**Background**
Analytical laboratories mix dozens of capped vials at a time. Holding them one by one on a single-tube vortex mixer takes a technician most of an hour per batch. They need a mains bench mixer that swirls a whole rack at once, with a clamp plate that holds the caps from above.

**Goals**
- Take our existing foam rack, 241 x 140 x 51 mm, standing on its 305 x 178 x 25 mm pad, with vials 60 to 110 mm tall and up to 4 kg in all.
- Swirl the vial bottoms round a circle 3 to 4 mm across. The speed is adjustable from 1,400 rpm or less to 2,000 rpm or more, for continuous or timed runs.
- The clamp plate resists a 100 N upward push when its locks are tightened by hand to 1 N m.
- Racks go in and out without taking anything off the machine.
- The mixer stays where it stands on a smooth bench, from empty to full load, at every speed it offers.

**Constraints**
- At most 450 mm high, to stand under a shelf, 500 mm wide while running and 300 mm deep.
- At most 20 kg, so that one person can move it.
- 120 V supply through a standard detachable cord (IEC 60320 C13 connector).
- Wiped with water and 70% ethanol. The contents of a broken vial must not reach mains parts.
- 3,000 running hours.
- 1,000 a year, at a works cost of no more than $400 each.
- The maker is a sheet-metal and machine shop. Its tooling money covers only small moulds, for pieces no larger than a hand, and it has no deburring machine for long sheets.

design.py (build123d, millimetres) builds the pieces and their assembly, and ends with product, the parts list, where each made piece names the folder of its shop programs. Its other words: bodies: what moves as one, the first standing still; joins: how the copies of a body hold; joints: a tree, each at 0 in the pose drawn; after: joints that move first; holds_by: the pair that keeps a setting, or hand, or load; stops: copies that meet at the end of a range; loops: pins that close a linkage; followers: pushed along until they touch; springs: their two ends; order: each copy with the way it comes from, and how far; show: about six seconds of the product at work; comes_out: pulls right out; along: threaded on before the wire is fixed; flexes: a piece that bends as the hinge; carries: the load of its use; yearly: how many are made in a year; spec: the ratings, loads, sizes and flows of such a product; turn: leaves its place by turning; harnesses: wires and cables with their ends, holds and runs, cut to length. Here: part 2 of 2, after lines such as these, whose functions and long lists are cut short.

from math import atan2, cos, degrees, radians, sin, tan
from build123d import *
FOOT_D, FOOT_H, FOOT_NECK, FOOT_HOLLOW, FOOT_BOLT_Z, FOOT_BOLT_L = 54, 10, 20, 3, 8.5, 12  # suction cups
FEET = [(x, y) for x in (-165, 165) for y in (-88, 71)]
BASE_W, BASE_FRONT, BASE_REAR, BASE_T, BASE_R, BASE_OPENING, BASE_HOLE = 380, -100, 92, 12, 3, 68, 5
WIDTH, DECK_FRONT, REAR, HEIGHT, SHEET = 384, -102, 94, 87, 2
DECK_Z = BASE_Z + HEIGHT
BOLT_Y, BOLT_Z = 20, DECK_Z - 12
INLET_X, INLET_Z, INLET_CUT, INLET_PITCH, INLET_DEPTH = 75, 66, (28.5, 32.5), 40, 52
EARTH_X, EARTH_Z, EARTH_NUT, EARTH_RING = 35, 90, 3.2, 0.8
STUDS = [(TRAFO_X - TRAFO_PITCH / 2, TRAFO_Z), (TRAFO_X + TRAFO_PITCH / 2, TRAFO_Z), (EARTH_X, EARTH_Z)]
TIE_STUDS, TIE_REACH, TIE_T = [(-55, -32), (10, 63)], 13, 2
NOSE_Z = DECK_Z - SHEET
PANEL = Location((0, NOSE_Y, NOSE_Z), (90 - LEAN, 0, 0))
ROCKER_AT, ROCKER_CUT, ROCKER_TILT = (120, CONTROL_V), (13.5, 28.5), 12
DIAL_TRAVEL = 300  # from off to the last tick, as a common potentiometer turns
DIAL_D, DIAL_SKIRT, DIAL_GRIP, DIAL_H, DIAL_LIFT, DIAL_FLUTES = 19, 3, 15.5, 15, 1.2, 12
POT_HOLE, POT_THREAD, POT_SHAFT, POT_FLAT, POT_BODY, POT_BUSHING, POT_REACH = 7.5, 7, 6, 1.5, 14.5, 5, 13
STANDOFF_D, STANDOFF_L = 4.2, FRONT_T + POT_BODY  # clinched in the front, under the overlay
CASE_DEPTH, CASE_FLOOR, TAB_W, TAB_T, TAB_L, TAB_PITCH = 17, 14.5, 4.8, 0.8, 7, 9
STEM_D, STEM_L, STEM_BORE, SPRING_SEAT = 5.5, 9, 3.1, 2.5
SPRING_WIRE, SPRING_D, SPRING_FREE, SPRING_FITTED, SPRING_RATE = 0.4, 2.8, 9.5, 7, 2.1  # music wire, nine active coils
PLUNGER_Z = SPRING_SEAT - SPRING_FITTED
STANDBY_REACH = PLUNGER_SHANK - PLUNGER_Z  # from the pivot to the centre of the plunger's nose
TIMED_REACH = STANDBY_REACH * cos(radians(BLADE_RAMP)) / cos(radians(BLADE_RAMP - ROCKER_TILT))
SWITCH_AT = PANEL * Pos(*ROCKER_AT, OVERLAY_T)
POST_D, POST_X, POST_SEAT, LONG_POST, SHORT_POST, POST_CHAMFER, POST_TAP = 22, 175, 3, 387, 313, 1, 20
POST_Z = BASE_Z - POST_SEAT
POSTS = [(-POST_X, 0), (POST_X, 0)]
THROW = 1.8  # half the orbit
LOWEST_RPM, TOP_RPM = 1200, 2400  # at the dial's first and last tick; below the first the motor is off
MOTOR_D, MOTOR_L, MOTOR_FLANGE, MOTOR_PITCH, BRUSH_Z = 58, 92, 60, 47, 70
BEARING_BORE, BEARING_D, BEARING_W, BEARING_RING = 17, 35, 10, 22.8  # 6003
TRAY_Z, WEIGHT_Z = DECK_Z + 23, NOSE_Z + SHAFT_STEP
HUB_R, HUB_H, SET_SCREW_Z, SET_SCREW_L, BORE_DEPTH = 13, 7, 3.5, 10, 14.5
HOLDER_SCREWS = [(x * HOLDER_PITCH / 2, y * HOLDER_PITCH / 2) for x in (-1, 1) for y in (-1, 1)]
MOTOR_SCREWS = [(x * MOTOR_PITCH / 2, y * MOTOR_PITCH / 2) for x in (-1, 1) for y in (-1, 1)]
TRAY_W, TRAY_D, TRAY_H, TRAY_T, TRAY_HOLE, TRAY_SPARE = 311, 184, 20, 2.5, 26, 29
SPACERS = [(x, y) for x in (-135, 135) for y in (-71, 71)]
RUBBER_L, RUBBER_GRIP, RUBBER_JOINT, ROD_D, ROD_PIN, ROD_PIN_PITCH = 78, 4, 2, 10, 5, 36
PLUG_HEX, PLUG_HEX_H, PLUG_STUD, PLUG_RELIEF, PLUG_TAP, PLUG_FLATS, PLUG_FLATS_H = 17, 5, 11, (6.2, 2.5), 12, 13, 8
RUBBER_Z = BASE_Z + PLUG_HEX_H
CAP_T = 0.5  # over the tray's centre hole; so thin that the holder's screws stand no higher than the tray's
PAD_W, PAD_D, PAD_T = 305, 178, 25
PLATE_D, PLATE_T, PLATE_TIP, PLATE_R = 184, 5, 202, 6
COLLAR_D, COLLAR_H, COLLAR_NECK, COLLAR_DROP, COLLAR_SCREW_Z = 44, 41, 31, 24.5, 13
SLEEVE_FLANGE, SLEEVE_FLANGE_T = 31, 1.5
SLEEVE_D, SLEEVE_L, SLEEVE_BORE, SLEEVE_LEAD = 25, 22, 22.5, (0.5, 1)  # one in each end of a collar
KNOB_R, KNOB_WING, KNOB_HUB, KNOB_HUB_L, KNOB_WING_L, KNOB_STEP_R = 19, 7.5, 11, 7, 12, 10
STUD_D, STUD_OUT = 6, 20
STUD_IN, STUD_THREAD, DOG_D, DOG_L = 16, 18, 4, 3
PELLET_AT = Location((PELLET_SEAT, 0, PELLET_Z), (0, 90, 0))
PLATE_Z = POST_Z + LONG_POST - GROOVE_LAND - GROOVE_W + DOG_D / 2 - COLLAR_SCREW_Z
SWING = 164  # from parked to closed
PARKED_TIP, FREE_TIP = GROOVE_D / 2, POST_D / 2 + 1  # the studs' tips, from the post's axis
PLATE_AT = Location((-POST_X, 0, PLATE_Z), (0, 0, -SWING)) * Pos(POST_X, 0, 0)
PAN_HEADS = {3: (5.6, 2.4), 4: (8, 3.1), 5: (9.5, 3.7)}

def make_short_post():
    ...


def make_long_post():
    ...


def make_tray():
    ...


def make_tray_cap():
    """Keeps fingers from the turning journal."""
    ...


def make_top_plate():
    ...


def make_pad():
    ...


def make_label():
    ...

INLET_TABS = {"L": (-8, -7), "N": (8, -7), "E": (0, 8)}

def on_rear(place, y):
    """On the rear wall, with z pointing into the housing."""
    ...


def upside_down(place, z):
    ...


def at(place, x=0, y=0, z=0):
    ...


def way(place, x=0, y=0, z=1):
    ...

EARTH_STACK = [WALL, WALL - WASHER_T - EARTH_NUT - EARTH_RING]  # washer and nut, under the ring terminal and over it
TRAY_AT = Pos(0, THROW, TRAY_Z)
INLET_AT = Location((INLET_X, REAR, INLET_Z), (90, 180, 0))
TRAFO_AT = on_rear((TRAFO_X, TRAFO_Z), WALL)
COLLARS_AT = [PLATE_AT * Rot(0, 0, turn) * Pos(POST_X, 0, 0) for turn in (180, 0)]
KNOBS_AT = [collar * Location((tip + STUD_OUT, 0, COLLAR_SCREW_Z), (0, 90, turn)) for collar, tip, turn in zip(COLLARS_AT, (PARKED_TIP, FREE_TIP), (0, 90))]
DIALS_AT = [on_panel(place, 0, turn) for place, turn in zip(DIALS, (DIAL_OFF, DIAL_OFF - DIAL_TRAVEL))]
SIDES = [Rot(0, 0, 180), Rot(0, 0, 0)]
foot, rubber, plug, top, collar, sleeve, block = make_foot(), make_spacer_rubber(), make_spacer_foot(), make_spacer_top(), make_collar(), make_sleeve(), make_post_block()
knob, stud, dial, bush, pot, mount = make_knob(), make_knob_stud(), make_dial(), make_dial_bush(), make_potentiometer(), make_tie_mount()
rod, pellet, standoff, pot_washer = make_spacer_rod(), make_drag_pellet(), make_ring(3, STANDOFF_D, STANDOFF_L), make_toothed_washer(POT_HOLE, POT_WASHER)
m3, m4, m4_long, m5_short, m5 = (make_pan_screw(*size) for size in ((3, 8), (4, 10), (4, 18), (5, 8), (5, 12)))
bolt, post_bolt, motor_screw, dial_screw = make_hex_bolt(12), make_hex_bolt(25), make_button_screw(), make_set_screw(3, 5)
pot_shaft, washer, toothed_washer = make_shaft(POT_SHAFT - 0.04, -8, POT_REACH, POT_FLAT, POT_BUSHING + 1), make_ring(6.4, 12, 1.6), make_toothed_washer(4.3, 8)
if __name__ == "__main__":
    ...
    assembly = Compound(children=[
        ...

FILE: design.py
        TRAY_AT * make_tray(),  # Tray-1
        *[TRAY_AT * Pos(*p, TRAY_T) * m5 for p in SPACERS],  # Tray screw
        TRAY_AT * Pos(0, 0, TRAY_T) * make_tray_cap(),  # Tray cap-1
        *[TRAY_AT * Pos(*p, TRAY_T + CAP_T) * m4 for p in HOLDER_SCREWS],  # Holder screw
        *[side * Pos(POST_X, 0, BOLT_Z) * block for side in SIDES],  # Post block
        *[side * Location((WIDTH / 2, y, BOLT_Z), (0, 90, 0)) * bolt for side in SIDES for y in (-BOLT_Y, BOLT_Y)],  # Side bolt
        Pos(-POST_X, 0, POST_Z) * make_long_post(),  # Long post-1
        Pos(POST_X, 0, POST_Z) * make_short_post(),  # Short post-1
        *[upside_down(p, FOOT_H) * washer for p in POSTS],  # Post washer
        *[upside_down(p, FOOT_H - 1.6) * post_bolt for p in POSTS],  # Post bolt
        PLATE_AT * make_top_plate(),  # Top plate-1
        PLATE_AT * Pos(0, 0, -PLATE_T) * make_pad(),  # Pad-1
        PLATE_AT * make_label(),  # Label-1
        *[place * collar for place in COLLARS_AT],  # Collar
        *[place * Pos(0, 0, COLLAR_H) * sleeve for place in COLLARS_AT],  # Sleeve
        *[place * upside_down((0, 0), -COLLAR_DROP) * sleeve for place in COLLARS_AT],  # Sleeve
        *[place * knob for place in KNOBS_AT],  # Knob
        *[place * stud for place in KNOBS_AT],  # Knob stud
        *[place * PELLET_AT * pellet for place in KNOBS_AT],  # Drag pellet
    ])


def copies(piece, count):
    return [f"{piece}-{n + 1}" for n in range(count)]


def made(folder, material, finish, **more):
    return {"folder": folder, "material": material, "finish": finish, **more}


def thread(male, d, pitch, start, end):
    return {"male": male, "d": d, "pitch": pitch, "from": list(start), "to": list(end)}


def locked(screw, threads):
    """Threadlocker on each copy of a screw."""
    return [[f"{screw}-{n}", name, "glue"] for n, name in enumerate(threads, 1)]


def end(copy, by, place, x=0, y=0, z=0):
    return {"on": copy, "by": by, "at": at(place), "out": way(place, x, y, z)}


def tie(n):
    return {"tie": f"Tie mount-{n}", "at": at(upside_down(TIE_STUDS[n - 1], NOSE_Z), y=TIE_REACH, z=7.5), "along": [1, 0, 0]}


def act(name, joint, grip, place, by, curve, hold="Base plate-1", source="estimated from usual values"):
    return {"act": name, "joint": joint, "from": curve[0][0], "to": curve[-1][0], "grip": grip, "at": place, "hold": hold, "by": by, "curve": curve, "source": source}


def put(names, side=None, travel=None):
    step = {"put": [names] if isinstance(names, str) else names}
    return step | {"from": side, "travel": travel} if side else step


UP, DOWN, FORWARD, BACK = [0, 0, 1], [0, 0, -1], [0, -1, 0], [0, 1, 0]
OUT, IN = way(PANEL), way(PANEL, z=-1)
MOTOR = "DC motor 48 V 35 W 3000 rpm, 60 mm flange, 12 mm shaft stepped to 10, on sealed 6201 bearings for 500 N side load"
BEARING = "sealed ball bearing 6003-2RS"
POT = "potentiometer 10k linear with rotary switch, 16 mm"
ROCKER = f"rocker switch on-off-(on), snap-in, 5 N, with plunger on a compression spring {SPRING_RATE} N/mm, free length {SPRING_FREE}"
DROP = PLATE_Z - PLATE_T - PAD_T - TRAY_Z - TRAY_T - PAN_HEADS[5][1]  # until the pad lies on the tray's screws
EASED = 180  # past the sleeves' play: the left stud is loose in the groove, and still carries the plate
LEFT_LOCK, LOCK = 360 * (POST_D / 2 - PARKED_TIP), 360 * (POST_D / 2 - FREE_TIP)  # the studs bear on the posts
BACK_OUT = LEFT_LOCK + 180  # half a turn clear of the post
DRAG = 80  # N mm, of a pellet in its thread
LIFT_OFF = POST_Z + LONG_POST - PLATE_Z + COLLAR_DROP + SLEEVE_FLANGE_T  # until the collar leaves the long post
LOWERED = 120  # onto a rack of vials, which goes in and out with its lower pad
CLOSED = {"left knob": LEFT_LOCK, "plate.turn": SWING}  # the left stud is out of the groove
WINGS = [at(place, z=KNOB_HUB_L + KNOB_WING_L / 2) for place in KNOBS_AT]
GRIPS = [at(place, z=DIAL_H - 3) for place in DIALS_AT]
COLLAR_GRIP = at(COLLARS_AT[1], z=COLLAR_H - 10)
STUD_ON_POST = [["Knob stud-1", "Long post-1"], ["Knob stud-2", "Short post-1"]]
BOTH_COLLARS = at(PLATE_AT, z=-PLATE_T / 2)  # two hands lift the plate level, as one would at its middle
GUIDES = [[f"Sleeve-{n}", post] for n, post in enumerate(2 * ["Long post-1", "Short post-1"], 1)]
PELLETS = [[f"Drag pellet-{n}", f"Collar-{n}"] for n in (1, 2)]
DETENT = ["Rocker plunger-1", "Contact blade-1"]

product = {
    "name": "Multi-vial vortex mixer",
    "yearly": 1000,
    "pieces": {
        "Base plate": made("base_plate", "mild steel S235", "black paint", threads=[thread(False, d, pitch, (*p, 0), (*p, -BASE_T)) for places, d, pitch in ((FEET, 6, 1), (SPACERS, 8, 1.25)) for p in places]),
        "Foot": made("foot", "rubber NBR", "black rubber"),
        "Housing": made("housing", "steel DC01", "#b9bab7 paint"),
        "Drip edge": made("drip_edge", "steel DC01", "#b9bab7 paint"),
        "Deck rim": made("deck_rim", "rubber NBR", "black rubber"),
        "Front": made("front", "steel DC01", "#b9bab7 paint"),
        "Overlay": made("overlay", "PC", "#1b2a5c plastic"),
        "Control board": made("control_board", "FR4", "green"),
        "Dial": made("dial", "ABS", "black plastic"),
        "Dial bush": made("dial_bush", "brass C360", "brass"),
        "Eccentric": made("eccentric", "structural steel S355", "zinc steel"),
        "Bearing holder": made("bearing_holder", "aluminium 6061-T6", "aluminium"),
        "Spacer foot": made("spacer_foot", "free-cutting steel 11SMnPb30", "blackened steel", threads=[thread(True, 8, 1.25, (0, 0, -2.5), (0, 0, -PLUG_STUD))]),
        "Spacer rubber": made("spacer_rubber", "rubber NR", "black rubber"),
        "Spacer rod": made("spacer_rod", "aluminium 6061-T6", "aluminium"),
        "Spacer top": made("spacer_top", "aluminium 6061-T6", "aluminium"),
        "Column hood": made("column_hood", "rubber NBR", "black rubber"),
        "Tray": made("tray", "aluminium 5052-H32", "black paint"),
        "Tray cap": made("tray_cap", "aluminium 5052-H32", "aluminium"),
        "Post block": made("post_block", "aluminium 6061-T6", "aluminium"),
        "Long post": made("long_post", "stainless steel 303", "stainless steel"),
        "Short post": made("short_post", "stainless steel 303", "stainless steel"),
        "Top plate": made("top_plate", "aluminium 5052-H32", "black paint"),
        "Collar": made("collar", "aluminium 6061-T6", "black paint", threads=[thread(False, STUD_D, 1, (COLLAR_D / 2, 0, COLLAR_SCREW_Z), (SLEEVE_D / 2, 0, COLLAR_SCREW_Z))]),
        "Sleeve": made("sleeve", "acetal (POM)", "black plastic"),
        "Pad": made("pad", "foam", "#1a1a1a foam"),
        "Label": made("label", "PET", "white plastic"),
        "Knob": made("knob", "PA6-GF30", "black plastic"),
        "Knob stud": made("knob_stud", "free-cutting steel 11SMnPb30", "zinc steel", threads=[thread(True, STUD_D, 1, (0, 0, STUD_THREAD - STUD_OUT), (0, 0, DOG_L - STUD_OUT))]),
        "Drag pellet": made("drag_pellet", "rubber PU", "black rubber"),
        "Motor": {"bought": MOTOR, "finish": "grey paint", "material": "steel", "grams": 1250, "threads": [thread(False, 4, 0.7, (*p, 0), (*p, -7)) for p in MOTOR_SCREWS]},
        "Motor shaft": {"bought": MOTOR, "finish": "steel", "material": "steel", "grams": 50},
        "Potentiometer": {"bought": POT, "finish": "zinc steel", "material": "steel", "grams": 10, "threads": [thread(True, POT_THREAD, 0.75, (0, 0, 0), (0, 0, POT_BUSHING))]},
        "Potentiometer shaft": {"bought": POT, "finish": "aluminium", "material": "aluminium", "grams": 2},
        "Potentiometer nut": {"bought": "panel nut M7 x 0.75", "finish": "zinc steel", "material": "steel", "grams": 1, "threads": [thread(False, POT_THREAD, 0.75, (0, 0, 0), (0, 0, 2))]},
        "Potentiometer washer": {"bought": "toothed lock washer for M7 bushings", "finish": "zinc steel", "material": "steel"},
        "Rocker switch": {"bought": ROCKER, "finish": "black plastic", "material": "PA6", "grams": 5},
        "Rocker": {"bought": ROCKER, "finish": "black plastic", "material": "PA6", "grams": 2},
        "Contact blade": {"bought": ROCKER, "finish": "silver", "material": "brass", "grams": 0.2},
        "Rocker plunger": {"bought": ROCKER, "finish": "silver", "material": "brass", "grams": 0.5},
        "Rocker spring": {"bought": ROCKER, "finish": "steel", "material": "spring steel", "grams": 0.1},
        "Mains inlet": {"bought": "IEC 60320 C14 inlet 250 V with filter and 5 x 20 fuse T1A", "finish": "black plastic", "material": "PA6", "grams": 60},
        "Transformer": {"bought": "safety transformer 120 V to 36 V 75 VA with thermal fuse, with leads", "finish": "dark grey paint", "material": "steel", "grams": 1600},
        **{f"{place} washer": {"bought": "toothed lock washer DIN 6798 A 4.3", "finish": "zinc steel", "material": "steel"} for place in ("Base", "Motor", "Earth")},
        "Tie mount": {"bought": "screw-on cable tie mount for M4", "finish": "white plastic", "material": "PA6", "grams": 1},
        "Post ring": {"bought": "O-ring 21 x 5 NBR", "finish": "black rubber", "material": "rubber NBR"},
        "Bearing inner ring": {"bought": BEARING, "finish": "steel", "material": "steel", "grams": 12},
        "Bearing outer ring": {"bought": BEARING, "finish": "steel", "material": "steel", "grams": 27},
        **{name: {"bought": standard} for name, standard in {
            "Foot bolt": f"ISO4017 M6x{FOOT_BOLT_L}", "Side bolt": "ISO4017 M6x12", "Post bolt": "ISO4017 M6x25", "Post washer": "ISO7089 M6",
            "Base screw": "ISO7045 M4x18", "Deck screw": "ISO7045 M5x8", "Tray screw": "ISO7045 M5x12", "Holder screw": "ISO7045 M4x10",
            "Inlet screw": "ISO7045 M3x8", "Motor screw": "ISO7380 M4x8", "Eccentric screw": f"ISO4026 M4x{SET_SCREW_L}", "Dial screw": "ISO4026 M3x5",
            "Base nut": "CLINCH M4", "Deck nut": "CLINCH M5", "Inlet nut": "CLINCH M3", "Transformer stud": "STUD M4x12", "Earth stud": "STUD M4x12",
            "Transformer nut": "ISO10511 M4", "Earth nut": "ISO4032 M4", "Tie stud": "STUD M4x12", "Tie nut": "ISO10511 M4",
            "Board standoff": f"STANDOFF M3x{STANDOFF_L:g}", "Board screw": "ISO7045 M3x8"}.items()},
    },
    "bodies": {
        "frame": ["Base plate-1"],
        "rotor": ["Motor shaft-1", "Eccentric-1", "Eccentric screw-1", "Bearing inner ring-1"],
        "tray": ["Tray-1", "Bearing holder-1", "Bearing outer ring-1", *copies("Spacer top", 4), *copies("Tray screw", 4), *copies("Holder screw", 4), "Tray cap-1", *copies("Column hood", 4)],
        **{f"spacer {n}": [f"Spacer rubber-{n}", f"Spacer rod-{n}"] for n in (1, 2, 3, 4)},
        "plate": ["Top plate-1", "Pad-1", "Label-1", *copies("Collar", 2), *copies("Sleeve", 4)],
        **{name: [f"Knob-{n}", f"Knob stud-{n}", f"Drag pellet-{n}"] for n, name in ((1, "left knob"), (2, "right knob"))},
        **{name: [f"Dial-{n}", f"Dial bush-{n}", f"Dial screw-{n}", f"Potentiometer shaft-{n}"] for n, name in ((1, "speed dial"), (2, "timer dial"))},
        "rocker": ["Rocker-1", "Rocker spring-1"],
        "plunger": ["Rocker plunger-1"],
    },
    "joins": [
        *[[name, "Housing-1", "press"] for name in copies("Base nut", 7) + copies("Inlet nut", 2) + copies("Transformer stud", 2) + copies("Tie stud", 2) + ["Earth stud-1"]],
        *[[name, "Front-1", "press"] for name in copies("Base nut", 10)[7:] + copies("Deck nut", 3) + copies("Board standoff", 5)],
        *[[f"Foot-{n}", f"Foot bolt-{n}", "overmould"] for n in (1, 2, 3, 4)],
        *[[f"Spacer rubber-{n}", f"Spacer {insert}-{n}", "overmould"] for n in (1, 2, 3, 4) for insert in ("foot", "rod")],
        *[[f"Drag pellet-{n}", f"Knob stud-{n}", "press"] for n in (1, 2)],
        *[[f"Knob-{n}", f"Knob stud-{n}", "overmould"] for n in (1, 2)],
        *[[f"Dial-{n}", f"Dial bush-{n}", "overmould"] for n in (1, 2)],
        *[[f"Potentiometer-{n}", "Control board-1", "solder"] for n in (1, 2)],
        *[[f"Collar-{n}", "Top plate-1", "weld"] for n in (1, 2)],  # TIG, under the plate, in a jig at the posts' spacing
        *[[sleeve, collar, "snap"] for sleeve, collar in zip(copies("Sleeve", 4), 2 * copies("Collar", 2))],
        ["Drip edge-1", "Housing-1", "weld"], ["Post ring-1", "Long post-1", "press"], ["Post ring-2", "Short post-1", "press"],
        *[[f"Deck rim-{n}", "Housing-1", "glue"] for n in (1, 2, 3, 4)], *[[f"Column hood-{n}", f"Spacer top-{n}", "glue"] for n in (1, 2, 3, 4)],
        ["Overlay-1", "Front-1", "glue"], ["Rocker switch-1", "Front-1", "snap"], ["Pad-1", "Top plate-1", "glue"], ["Label-1", "Top plate-1", "glue"],
        *locked("Tray screw", copies("Spacer top", 4)), *locked("Holder screw", 4 * ["Bearing holder-1"]), *locked("Eccentric screw", ["Eccentric-1"]),
        *locked("Spacer foot", 4 * ["Base plate-1"]), *locked("Foot bolt", 4 * ["Base plate-1"]), *locked("Post bolt", ["Long post-1", "Short post-1"]),
        *locked("Side bolt", 2 * ["Post block-1"] + 2 * ["Post block-2"]), *locked("Deck screw", copies("Deck nut", 3)), *locked("Inlet screw", copies("Inlet nut", 2)),
        *locked("Board screw", copies("Board standoff", 5)), ["Bearing outer ring-1", "Bearing holder-1", "press"],
    ],
    "joints": [
        {"name": "motor", "type": "hinge", "on": "frame", "moves": "rotor", "at": [0, 0, DECK_Z], "axis": UP},
        {"name": "journal", "type": "hinge", "on": "rotor", "moves": "tray", "at": at(TRAY_AT, z=-BEARING_W / 2), "axis": UP},
        # Each rubber column bends after the tray and does not spin
        *[{"name": f"sway {n}", "type": "hinge", "on": "frame", "moves": f"spacer {n}", "at": [*p, RUBBER_Z], "axis": UP, "flexes": f"Spacer rubber-{n}"} for n, p in enumerate(SPACERS, 1)],
        # It swings only above the short post, with the left stud eased in the groove; lower down both knobs hold it
        {"name": "plate", "type": "turn-slide", "on": "frame", "moves": "plate", "at": [-POST_X, 0, PLATE_Z], "axis": UP, "range": {"turn": [SWING - 180, SWING + 180], "slide": [-DROP, LIFT_OFF]},
         "after": CLOSED, "comes_out": True, "holds_by": ["Knob stud-1", "Long post-1"]},
        *[{"name": name, "type": "screw", "on": "plate", "moves": name, "at": at(place), "axis": way(place), "pitch": 1, "range": [tight, 360 * (COLLAR_D / 2 - tip)], "after": after, "comes_out": True, "holds_by": drag}
          for name, place, drag, tip, tight, after in zip(("left knob", "right knob"), KNOBS_AT, PELLETS, (PARKED_TIP, FREE_TIP), (0, LOCK), ({}, CLOSED | {"plate.slide": -LOWERED}))],
        *[{"name": name, "type": "hinge", "on": "frame", "moves": name, "at": at(place), "axis": IN, "range": span, "holds_by": [f"Potentiometer shaft-{n}", f"Potentiometer-{n}"]}
          for n, name, place, span in zip((1, 2), ("speed dial", "timer dial"), DIALS_AT, ([0, DIAL_TRAVEL], [-DIAL_TRAVEL, 0]))],
        # It stays at run and at standby, and springs back from the timed side
        {"name": "rocker", "type": "hinge", "on": "frame", "moves": "rocker", "at": at(SWITCH_AT), "axis": [-1, 0, 0], "range": [-ROCKER_TILT, ROCKER_TILT], "holds_by": DETENT},
        {"name": "plunger", "type": "slide", "on": "rocker", "moves": "plunger", "at": at(SWITCH_AT, z=PLUNGER_Z), "axis": OUT, "range": [0, STANDBY_REACH - TIMED_REACH]},
    ],
    "followers": [{"joint": "plunger", "between": DETENT, "toward": -1}],
    "springs": [{"copy": "Rocker spring-1", "from": ["plunger", at(SWITCH_AT, z=PLUNGER_Z)], "to": ["rocker", at(SWITCH_AT, z=SPRING_SEAT)]}],
    "loops": [{"between": [f"spacer {n}", "tray"], "at": [x, y + THROW, RUBBER_Z + RUBBER_L], "axis": UP} for n, (x, y) in enumerate(SPACERS, 1)],
    "stops": [{"joint": "plate.slide", "at": -DROP, "between": ["Pad-1", "Tray screw-1"]},
              {"joint": "left knob", "at": 0, "between": ["Knob stud-1", "Long post-1"]},  # in the groove; on the plain post at LEFT_LOCK
              {"joint": "right knob", "at": LOCK, "between": ["Knob stud-2", "Short post-1"]},
              *[{"joint": "rocker", "at": tilt, "between": ["Rocker plunger-1", "Rocker switch-1"]} for tilt in (-ROCKER_TILT, ROCKER_TILT)]],
    "harnesses": [
        {"name": "Mains", "after": "Motor-1",
         "ends": {"live": end("Mains inlet-1", "spade 6.3", INLET_AT * Pos(*INLET_TABS["L"], -INLET_DEPTH - 9), z=-1),
                  "neutral": end("Mains inlet-1", "spade 6.3", INLET_AT * Pos(*INLET_TABS["N"], -INLET_DEPTH - 9), z=-1),
                  "primary": end("Transformer-1", "lead", TRAFO_AT * Pos(25, 27, 32), x=1) | {"row": BACK, "pitch": 4}},
         "holds": {"tie": tie(2), "fork": {"at": [48, 18, 84], "along": [1, -1, -1]}},
         "runs": [["primary", 65, "tie", 57, "fork"], ["fork", 70, [64, 2, 66], [80, 4, 59], "live"], ["fork", 44, [58, 8, 68], "neutral"]],
         "wires": [["L", "live.1", "primary.1", "AWG18 black 600 V", 0.8], ["N", "neutral.1", "primary.2", "AWG18 white 600 V", 0.8]]},
        {"name": "Earth", "after": "Earth nut-1",
         "ends": {"inlet": end("Mains inlet-1", "spade 6.3", INLET_AT * Pos(*INLET_TABS["E"], -INLET_DEPTH - 9), z=-1),
                  "stud": end("Earth stud-1", "ring M4", on_rear(STUDS[2], EARTH_STACK[1] + EARTH_RING), x=1) | {"row": FORWARD}},
         "runs": [["stud", 135, [68, 72, 94], [76, 25, 98], [76, 4, 88], "inlet"]],
         "wires": [["PE", "inlet.1", "stud.1", "AWG18 green-yellow 600 V"]]},
        {"name": "Secondary", "after": "Deck screw-1",
         "ends": {"secondary": end("Transformer-1", "lead", TRAFO_AT * Pos(0, -27, 51), z=1) | {"row": [1, 0, 0], "pitch": 4}, "board": {"board": "Control board-1", "ref": "J1"}},
         "holds": {"tie": tie(1)},
         "runs": [["secondary", 135, [-80, 0, 55], [-82, -38, 90], "tie", 100, [-25, -48, 85], [-12, -62, 60], "board"]],
         "wires": [["AC1", "secondary.1", "board.1", "AWG20 yellow", 1.7], ["AC2", "secondary.2", "board.2", "AWG20 yellow", 1.7]]},
        {"name": "Motor", "after": "Deck screw-1",
         "ends": {"motor": end("Motor-1", "lead", Pos(0, -MOTOR_D / 2 - 4, NOSE_Z - BRUSH_Z), y=-1) | {"row": [1, 0, 0], "pitch": 3}, "board": {"board": "Control board-1", "ref": "J2"}},
         "runs": [["motor", 80, [10, -52, 38], [24, -58, 50], "board"]],
         "wires": [["FEED", "board.3", "motor.1", "AWG20 red", 1], ["MOTOR", "board.1", "motor.2", "AWG20 black", 1]]},
        {"name": "Rocker", "after": "Deck screw-1",
         "ends": {"switch": end("Rocker switch-1", "spade 4.8", SWITCH_AT * Pos(0, 0, -CASE_DEPTH - TAB_L), z=-1) | {"row": way(PANEL, 0, 1, 0), "pitch": TAB_PITCH},
                  "board": {"board": "Control board-1", "ref": "J3"}},
         "runs": [["switch", 80, [106, -76, 46], [90, -72, 50], "board"]],
         "wires": [["RUN", "switch.1", "board.2", "AWG22 orange"], ["GND", "switch.2", "board.1", "AWG22 black"], ["TIMED", "switch.3", "board.3", "AWG22 blue"]]},
    ],
    # Dials, feet, columns and knobs are moulded round their inserts; clinch parts, drip edge and collars are fixed before the powder coat
    "order": [
        {"group": "board", "steps": [put("Control board-1"), *[put([f"Potentiometer-{n}", f"Potentiometer shaft-{n}"], OUT, 10) for n in (1, 2)]]},
        *[{"group": f"dial {n}", "steps": [put(f"Dial bush-{n}"), put(f"Dial-{n}", OUT, 20)]} for n in (1, 2)],
        {"group": "front", "steps": [
            put("Front-1"), put(copies("Deck nut", 3), DOWN, 10), put(copies("Base nut", 10)[7:], UP, 10), put(copies("Board standoff", 5), OUT, 20), put("Overlay-1", OUT, 10),
            {"put": ["@board"], "path": [[17 * v for v in IN], [0, 50, 0]]}, put(copies("Board screw", 5), IN, 10),
            put(copies("Potentiometer washer", 2), OUT, 20), put(copies("Potentiometer nut", 2), OUT, 20), put(["Rocker switch-1", "Rocker-1", "Rocker spring-1", *DETENT], OUT, 30),
            *[step for n, place in enumerate(DIALS_AT, 1) for step in (put(f"@dial {n}", OUT, 20), put(f"Dial screw-{n}", way(place, 0, 1, 0), 10))]]},
        *[{"group": f"foot {n}", "steps": [put(f"Foot bolt-{n}"), put(f"Foot-{n}", DOWN, 15)]} for n in (1, 2, 3, 4)],
        *[{"group": f"spacer {n}", "steps": [put(f"Spacer rod-{n}"), put(f"Spacer rubber-{n}", UP, 80), put(f"Spacer foot-{n}", DOWN, 10), put(f"Spacer top-{n}", UP, 10)]} for n in (1, 2, 3, 4)],
        *[{"group": f"knob {n}", "steps": [put(f"Knob stud-{n}"), put(f"Knob-{n}", way(place), 25), put(f"Drag pellet-{n}", way(place * PELLET_AT), 5)]} for n, place in enumerate(KNOBS_AT, 1)],
        {"group": "base", "steps": [put("Base plate-1"), put([f"@spacer {n}" for n in (1, 2, 3, 4)], UP, 15)]},
        {"group": "bearing", "steps": [put("Bearing holder-1"), put(["Bearing outer ring-1", "Bearing inner ring-1"], UP, 15)]},
        {"group": "plate", "steps": [put("Top plate-1"), put(copies("Collar", 2), UP, 30), put(copies("Sleeve", 2), UP, 25), put(copies("Sleeve", 4)[2:], DOWN, 25), put("Pad-1", DOWN, 30), put("Label-1", UP, 10)]},
        put("Housing-1"), put("Drip edge-1", BACK, 15), put(copies("Base nut", 7), UP, 10), put(copies("Inlet nut", 2), FORWARD, 10), put([*copies("Transformer stud", 2), "Earth stud-1"], BACK, 15), put(copies("Tie stud", 2), UP, 15),
        {"put": ["Transformer-1"], "path": [[0, -25, 0], [0, 0, -100]]}, put("Mains inlet-1", BACK, 70), put(copies("Inlet screw", 2), BACK, 12),
        put(copies("Transformer nut", 2), FORWARD, 15), *[put(f"Earth {part}-{n}", FORWARD, 15) for n in (1, 2) for part in ("washer", "nut")], put(copies("Tie mount", 2), DOWN, 15), put(copies("Tie nut", 2), DOWN, 15),
        put(copies("Post block", 2), FORWARD, 140), put(["Side bolt-1", "Side bolt-2"], [-1, 0, 0], 15), put(["Side bolt-3", "Side bolt-4"], [1, 0, 0], 15),
        put(["Motor-1", "Motor shaft-1"], DOWN, 120), put(copies("Motor washer", 4), UP, 5), put(copies("Motor screw", 4), UP, 12),
        put("Eccentric-1", UP, 20), put("Eccentric screw-1", BACK, 15),
        put("@front", FORWARD, 60), put(copies("Deck screw", 3), UP, 15),
        put(copies("Deck rim", 4), UP, 15), put("@base", DOWN, 120), put(copies("Base washer", 10), DOWN, 5), put(copies("Base screw", 10), DOWN, 25), put([f"@foot {n}" for n in (1, 2, 3, 4)], DOWN, 15),
        put(copies("Post ring", 2), UP, 15), put(["Long post-1", "Short post-1"], UP, 95), put(copies("Post washer", 2), DOWN, 10), put(copies("Post bolt", 2), DOWN, 30),  # the side bolts are tightened after these
        put(copies("Column hood", 4), UP, 20), put("@bearing", UP, 25), put("Tray-1", UP, 20), put("Tray cap-1", UP, 15), put(copies("Tray screw", 4) + copies("Holder screw", 4), UP, 15),
        put("@plate", UP, 80), *[put(f"@knob {n}", way(place), 20) for n, place in enumerate(KNOBS_AT, 1)],
    ],
    "show": [
        {"move": {"left knob": EASED}, "seconds": 0.3},
        {"move": {"plate.turn": SWING}, "seconds": 1.2},
        {"move": {"left knob": BACK_OUT}, "seconds": 0.4},
        {"move": {"plate.slide": -LOWERED}, "seconds": 1},
        {"move": {"left knob": LEFT_LOCK, "right knob": LOCK}, "seconds": 0.5},
        {"move": {"speed dial": 200, "rocker": ROCKER_TILT}, "seconds": 0.6},
        {"move": {"motor": 3600}, "seconds": 2.4, "steady": True},
    ],
    "carries": [{"on": ["Tray-1"], "newtons": 45}],
    "spec": {
        "size": [None, None, 406], "grams": 17300, "volts": 120, "watts": 100, "rpm": TOP_RPM, "lowest_rpm": LOWEST_RPM, "range_c": [4, 40],
        "mates": [["Mains inlet-1", "IEC 60320 C14"]], "wetted": [], "meets": ["water", "ethanol"],  # the samples stay in their vials, in a rack of the maker's own size
        "loads": [{"joint": "right knob", "newton_metres": 2}],
        "acts": [
            {"act": "lift rack into the tray", "mate": "foam rack of vials on its 305 x 178 x 25 pad", "hold": "Base plate-1", "at": at(TRAY_AT, z=TRAY_T), "by": ["weight"], "curve": [[0, 10], [60, 10]], "source": "worked"},
            act("ease left knob", "left knob", "Knob-1", WINGS[0], [STUD_ON_POST[0], PELLETS[0]], [[0, 600], [20, DRAG], [EASED, DRAG]]),
            act("swing plate over the tray", "plate.turn", "Collar-2", COLLAR_GRIP, [*GUIDES[::2], STUD_ON_POST[0]], [[0, 0.8], [5, 0.6], [SWING, 0.6]], source="worked"),
            act("back left knob out of the groove", "left knob", "Knob-1", WINGS[0], PELLETS[:1], [[EASED, DRAG], [BACK_OUT, DRAG]], hold="Top plate-1"),
            act("lower plate, a hand at each collar", "plate.slide", "Top plate-1", BOTH_COLLARS, GUIDES, [[0, -14], [-LOWERED, -14]], source="worked"),
            act("lock knob", "right knob", "Knob-2", WINGS[1], [STUD_ON_POST[1], PELLETS[1]], [[0, DRAG], [LOCK + 20, DRAG], [LOCK, 1500]]),
            act("set speed", "speed dial", "Dial-1", GRIPS[0], ["grease", "bought off switch"], [[0, 10], [12, 40], [24, 10], [DIAL_TRAVEL, 10]]),
            act("set time", "timer dial", "Dial-2", GRIPS[1], ["grease", "bought off switch"], [[-DIAL_TRAVEL, 10], [12 - DIAL_TRAVEL, 40], [24 - DIAL_TRAVEL, 10], [0, 10]]),
            act("key press, run", "rocker", "Rocker-1", at(SWITCH_AT, y=10, z=5.5), ["Rocker spring-1", DETENT], [[0, 5.2], [2.4, 5], [7, 0], [9, -1.7], [ROCKER_TILT, -1.9]], source="worked"),
            act("key press, timed run", "rocker", "Rocker-1", at(SWITCH_AT, y=-10, z=5.5), ["Rocker spring-1", DETENT], [[0, 5.2], [-ROCKER_TILT, 3.9]], source="worked"),
            act("free knob", "right knob", "Knob-2", WINGS[1], [STUD_ON_POST[1], PELLETS[1]], [[LOCK, 1100], [LOCK + 20, DRAG], [0, DRAG]]),
            act("raise plate, a hand at each collar", "plate.slide", "Top plate-1", BOTH_COLLARS, GUIDES, [[-LOWERED, 17], [0, 17]], source="worked"),
        ],
    },
}
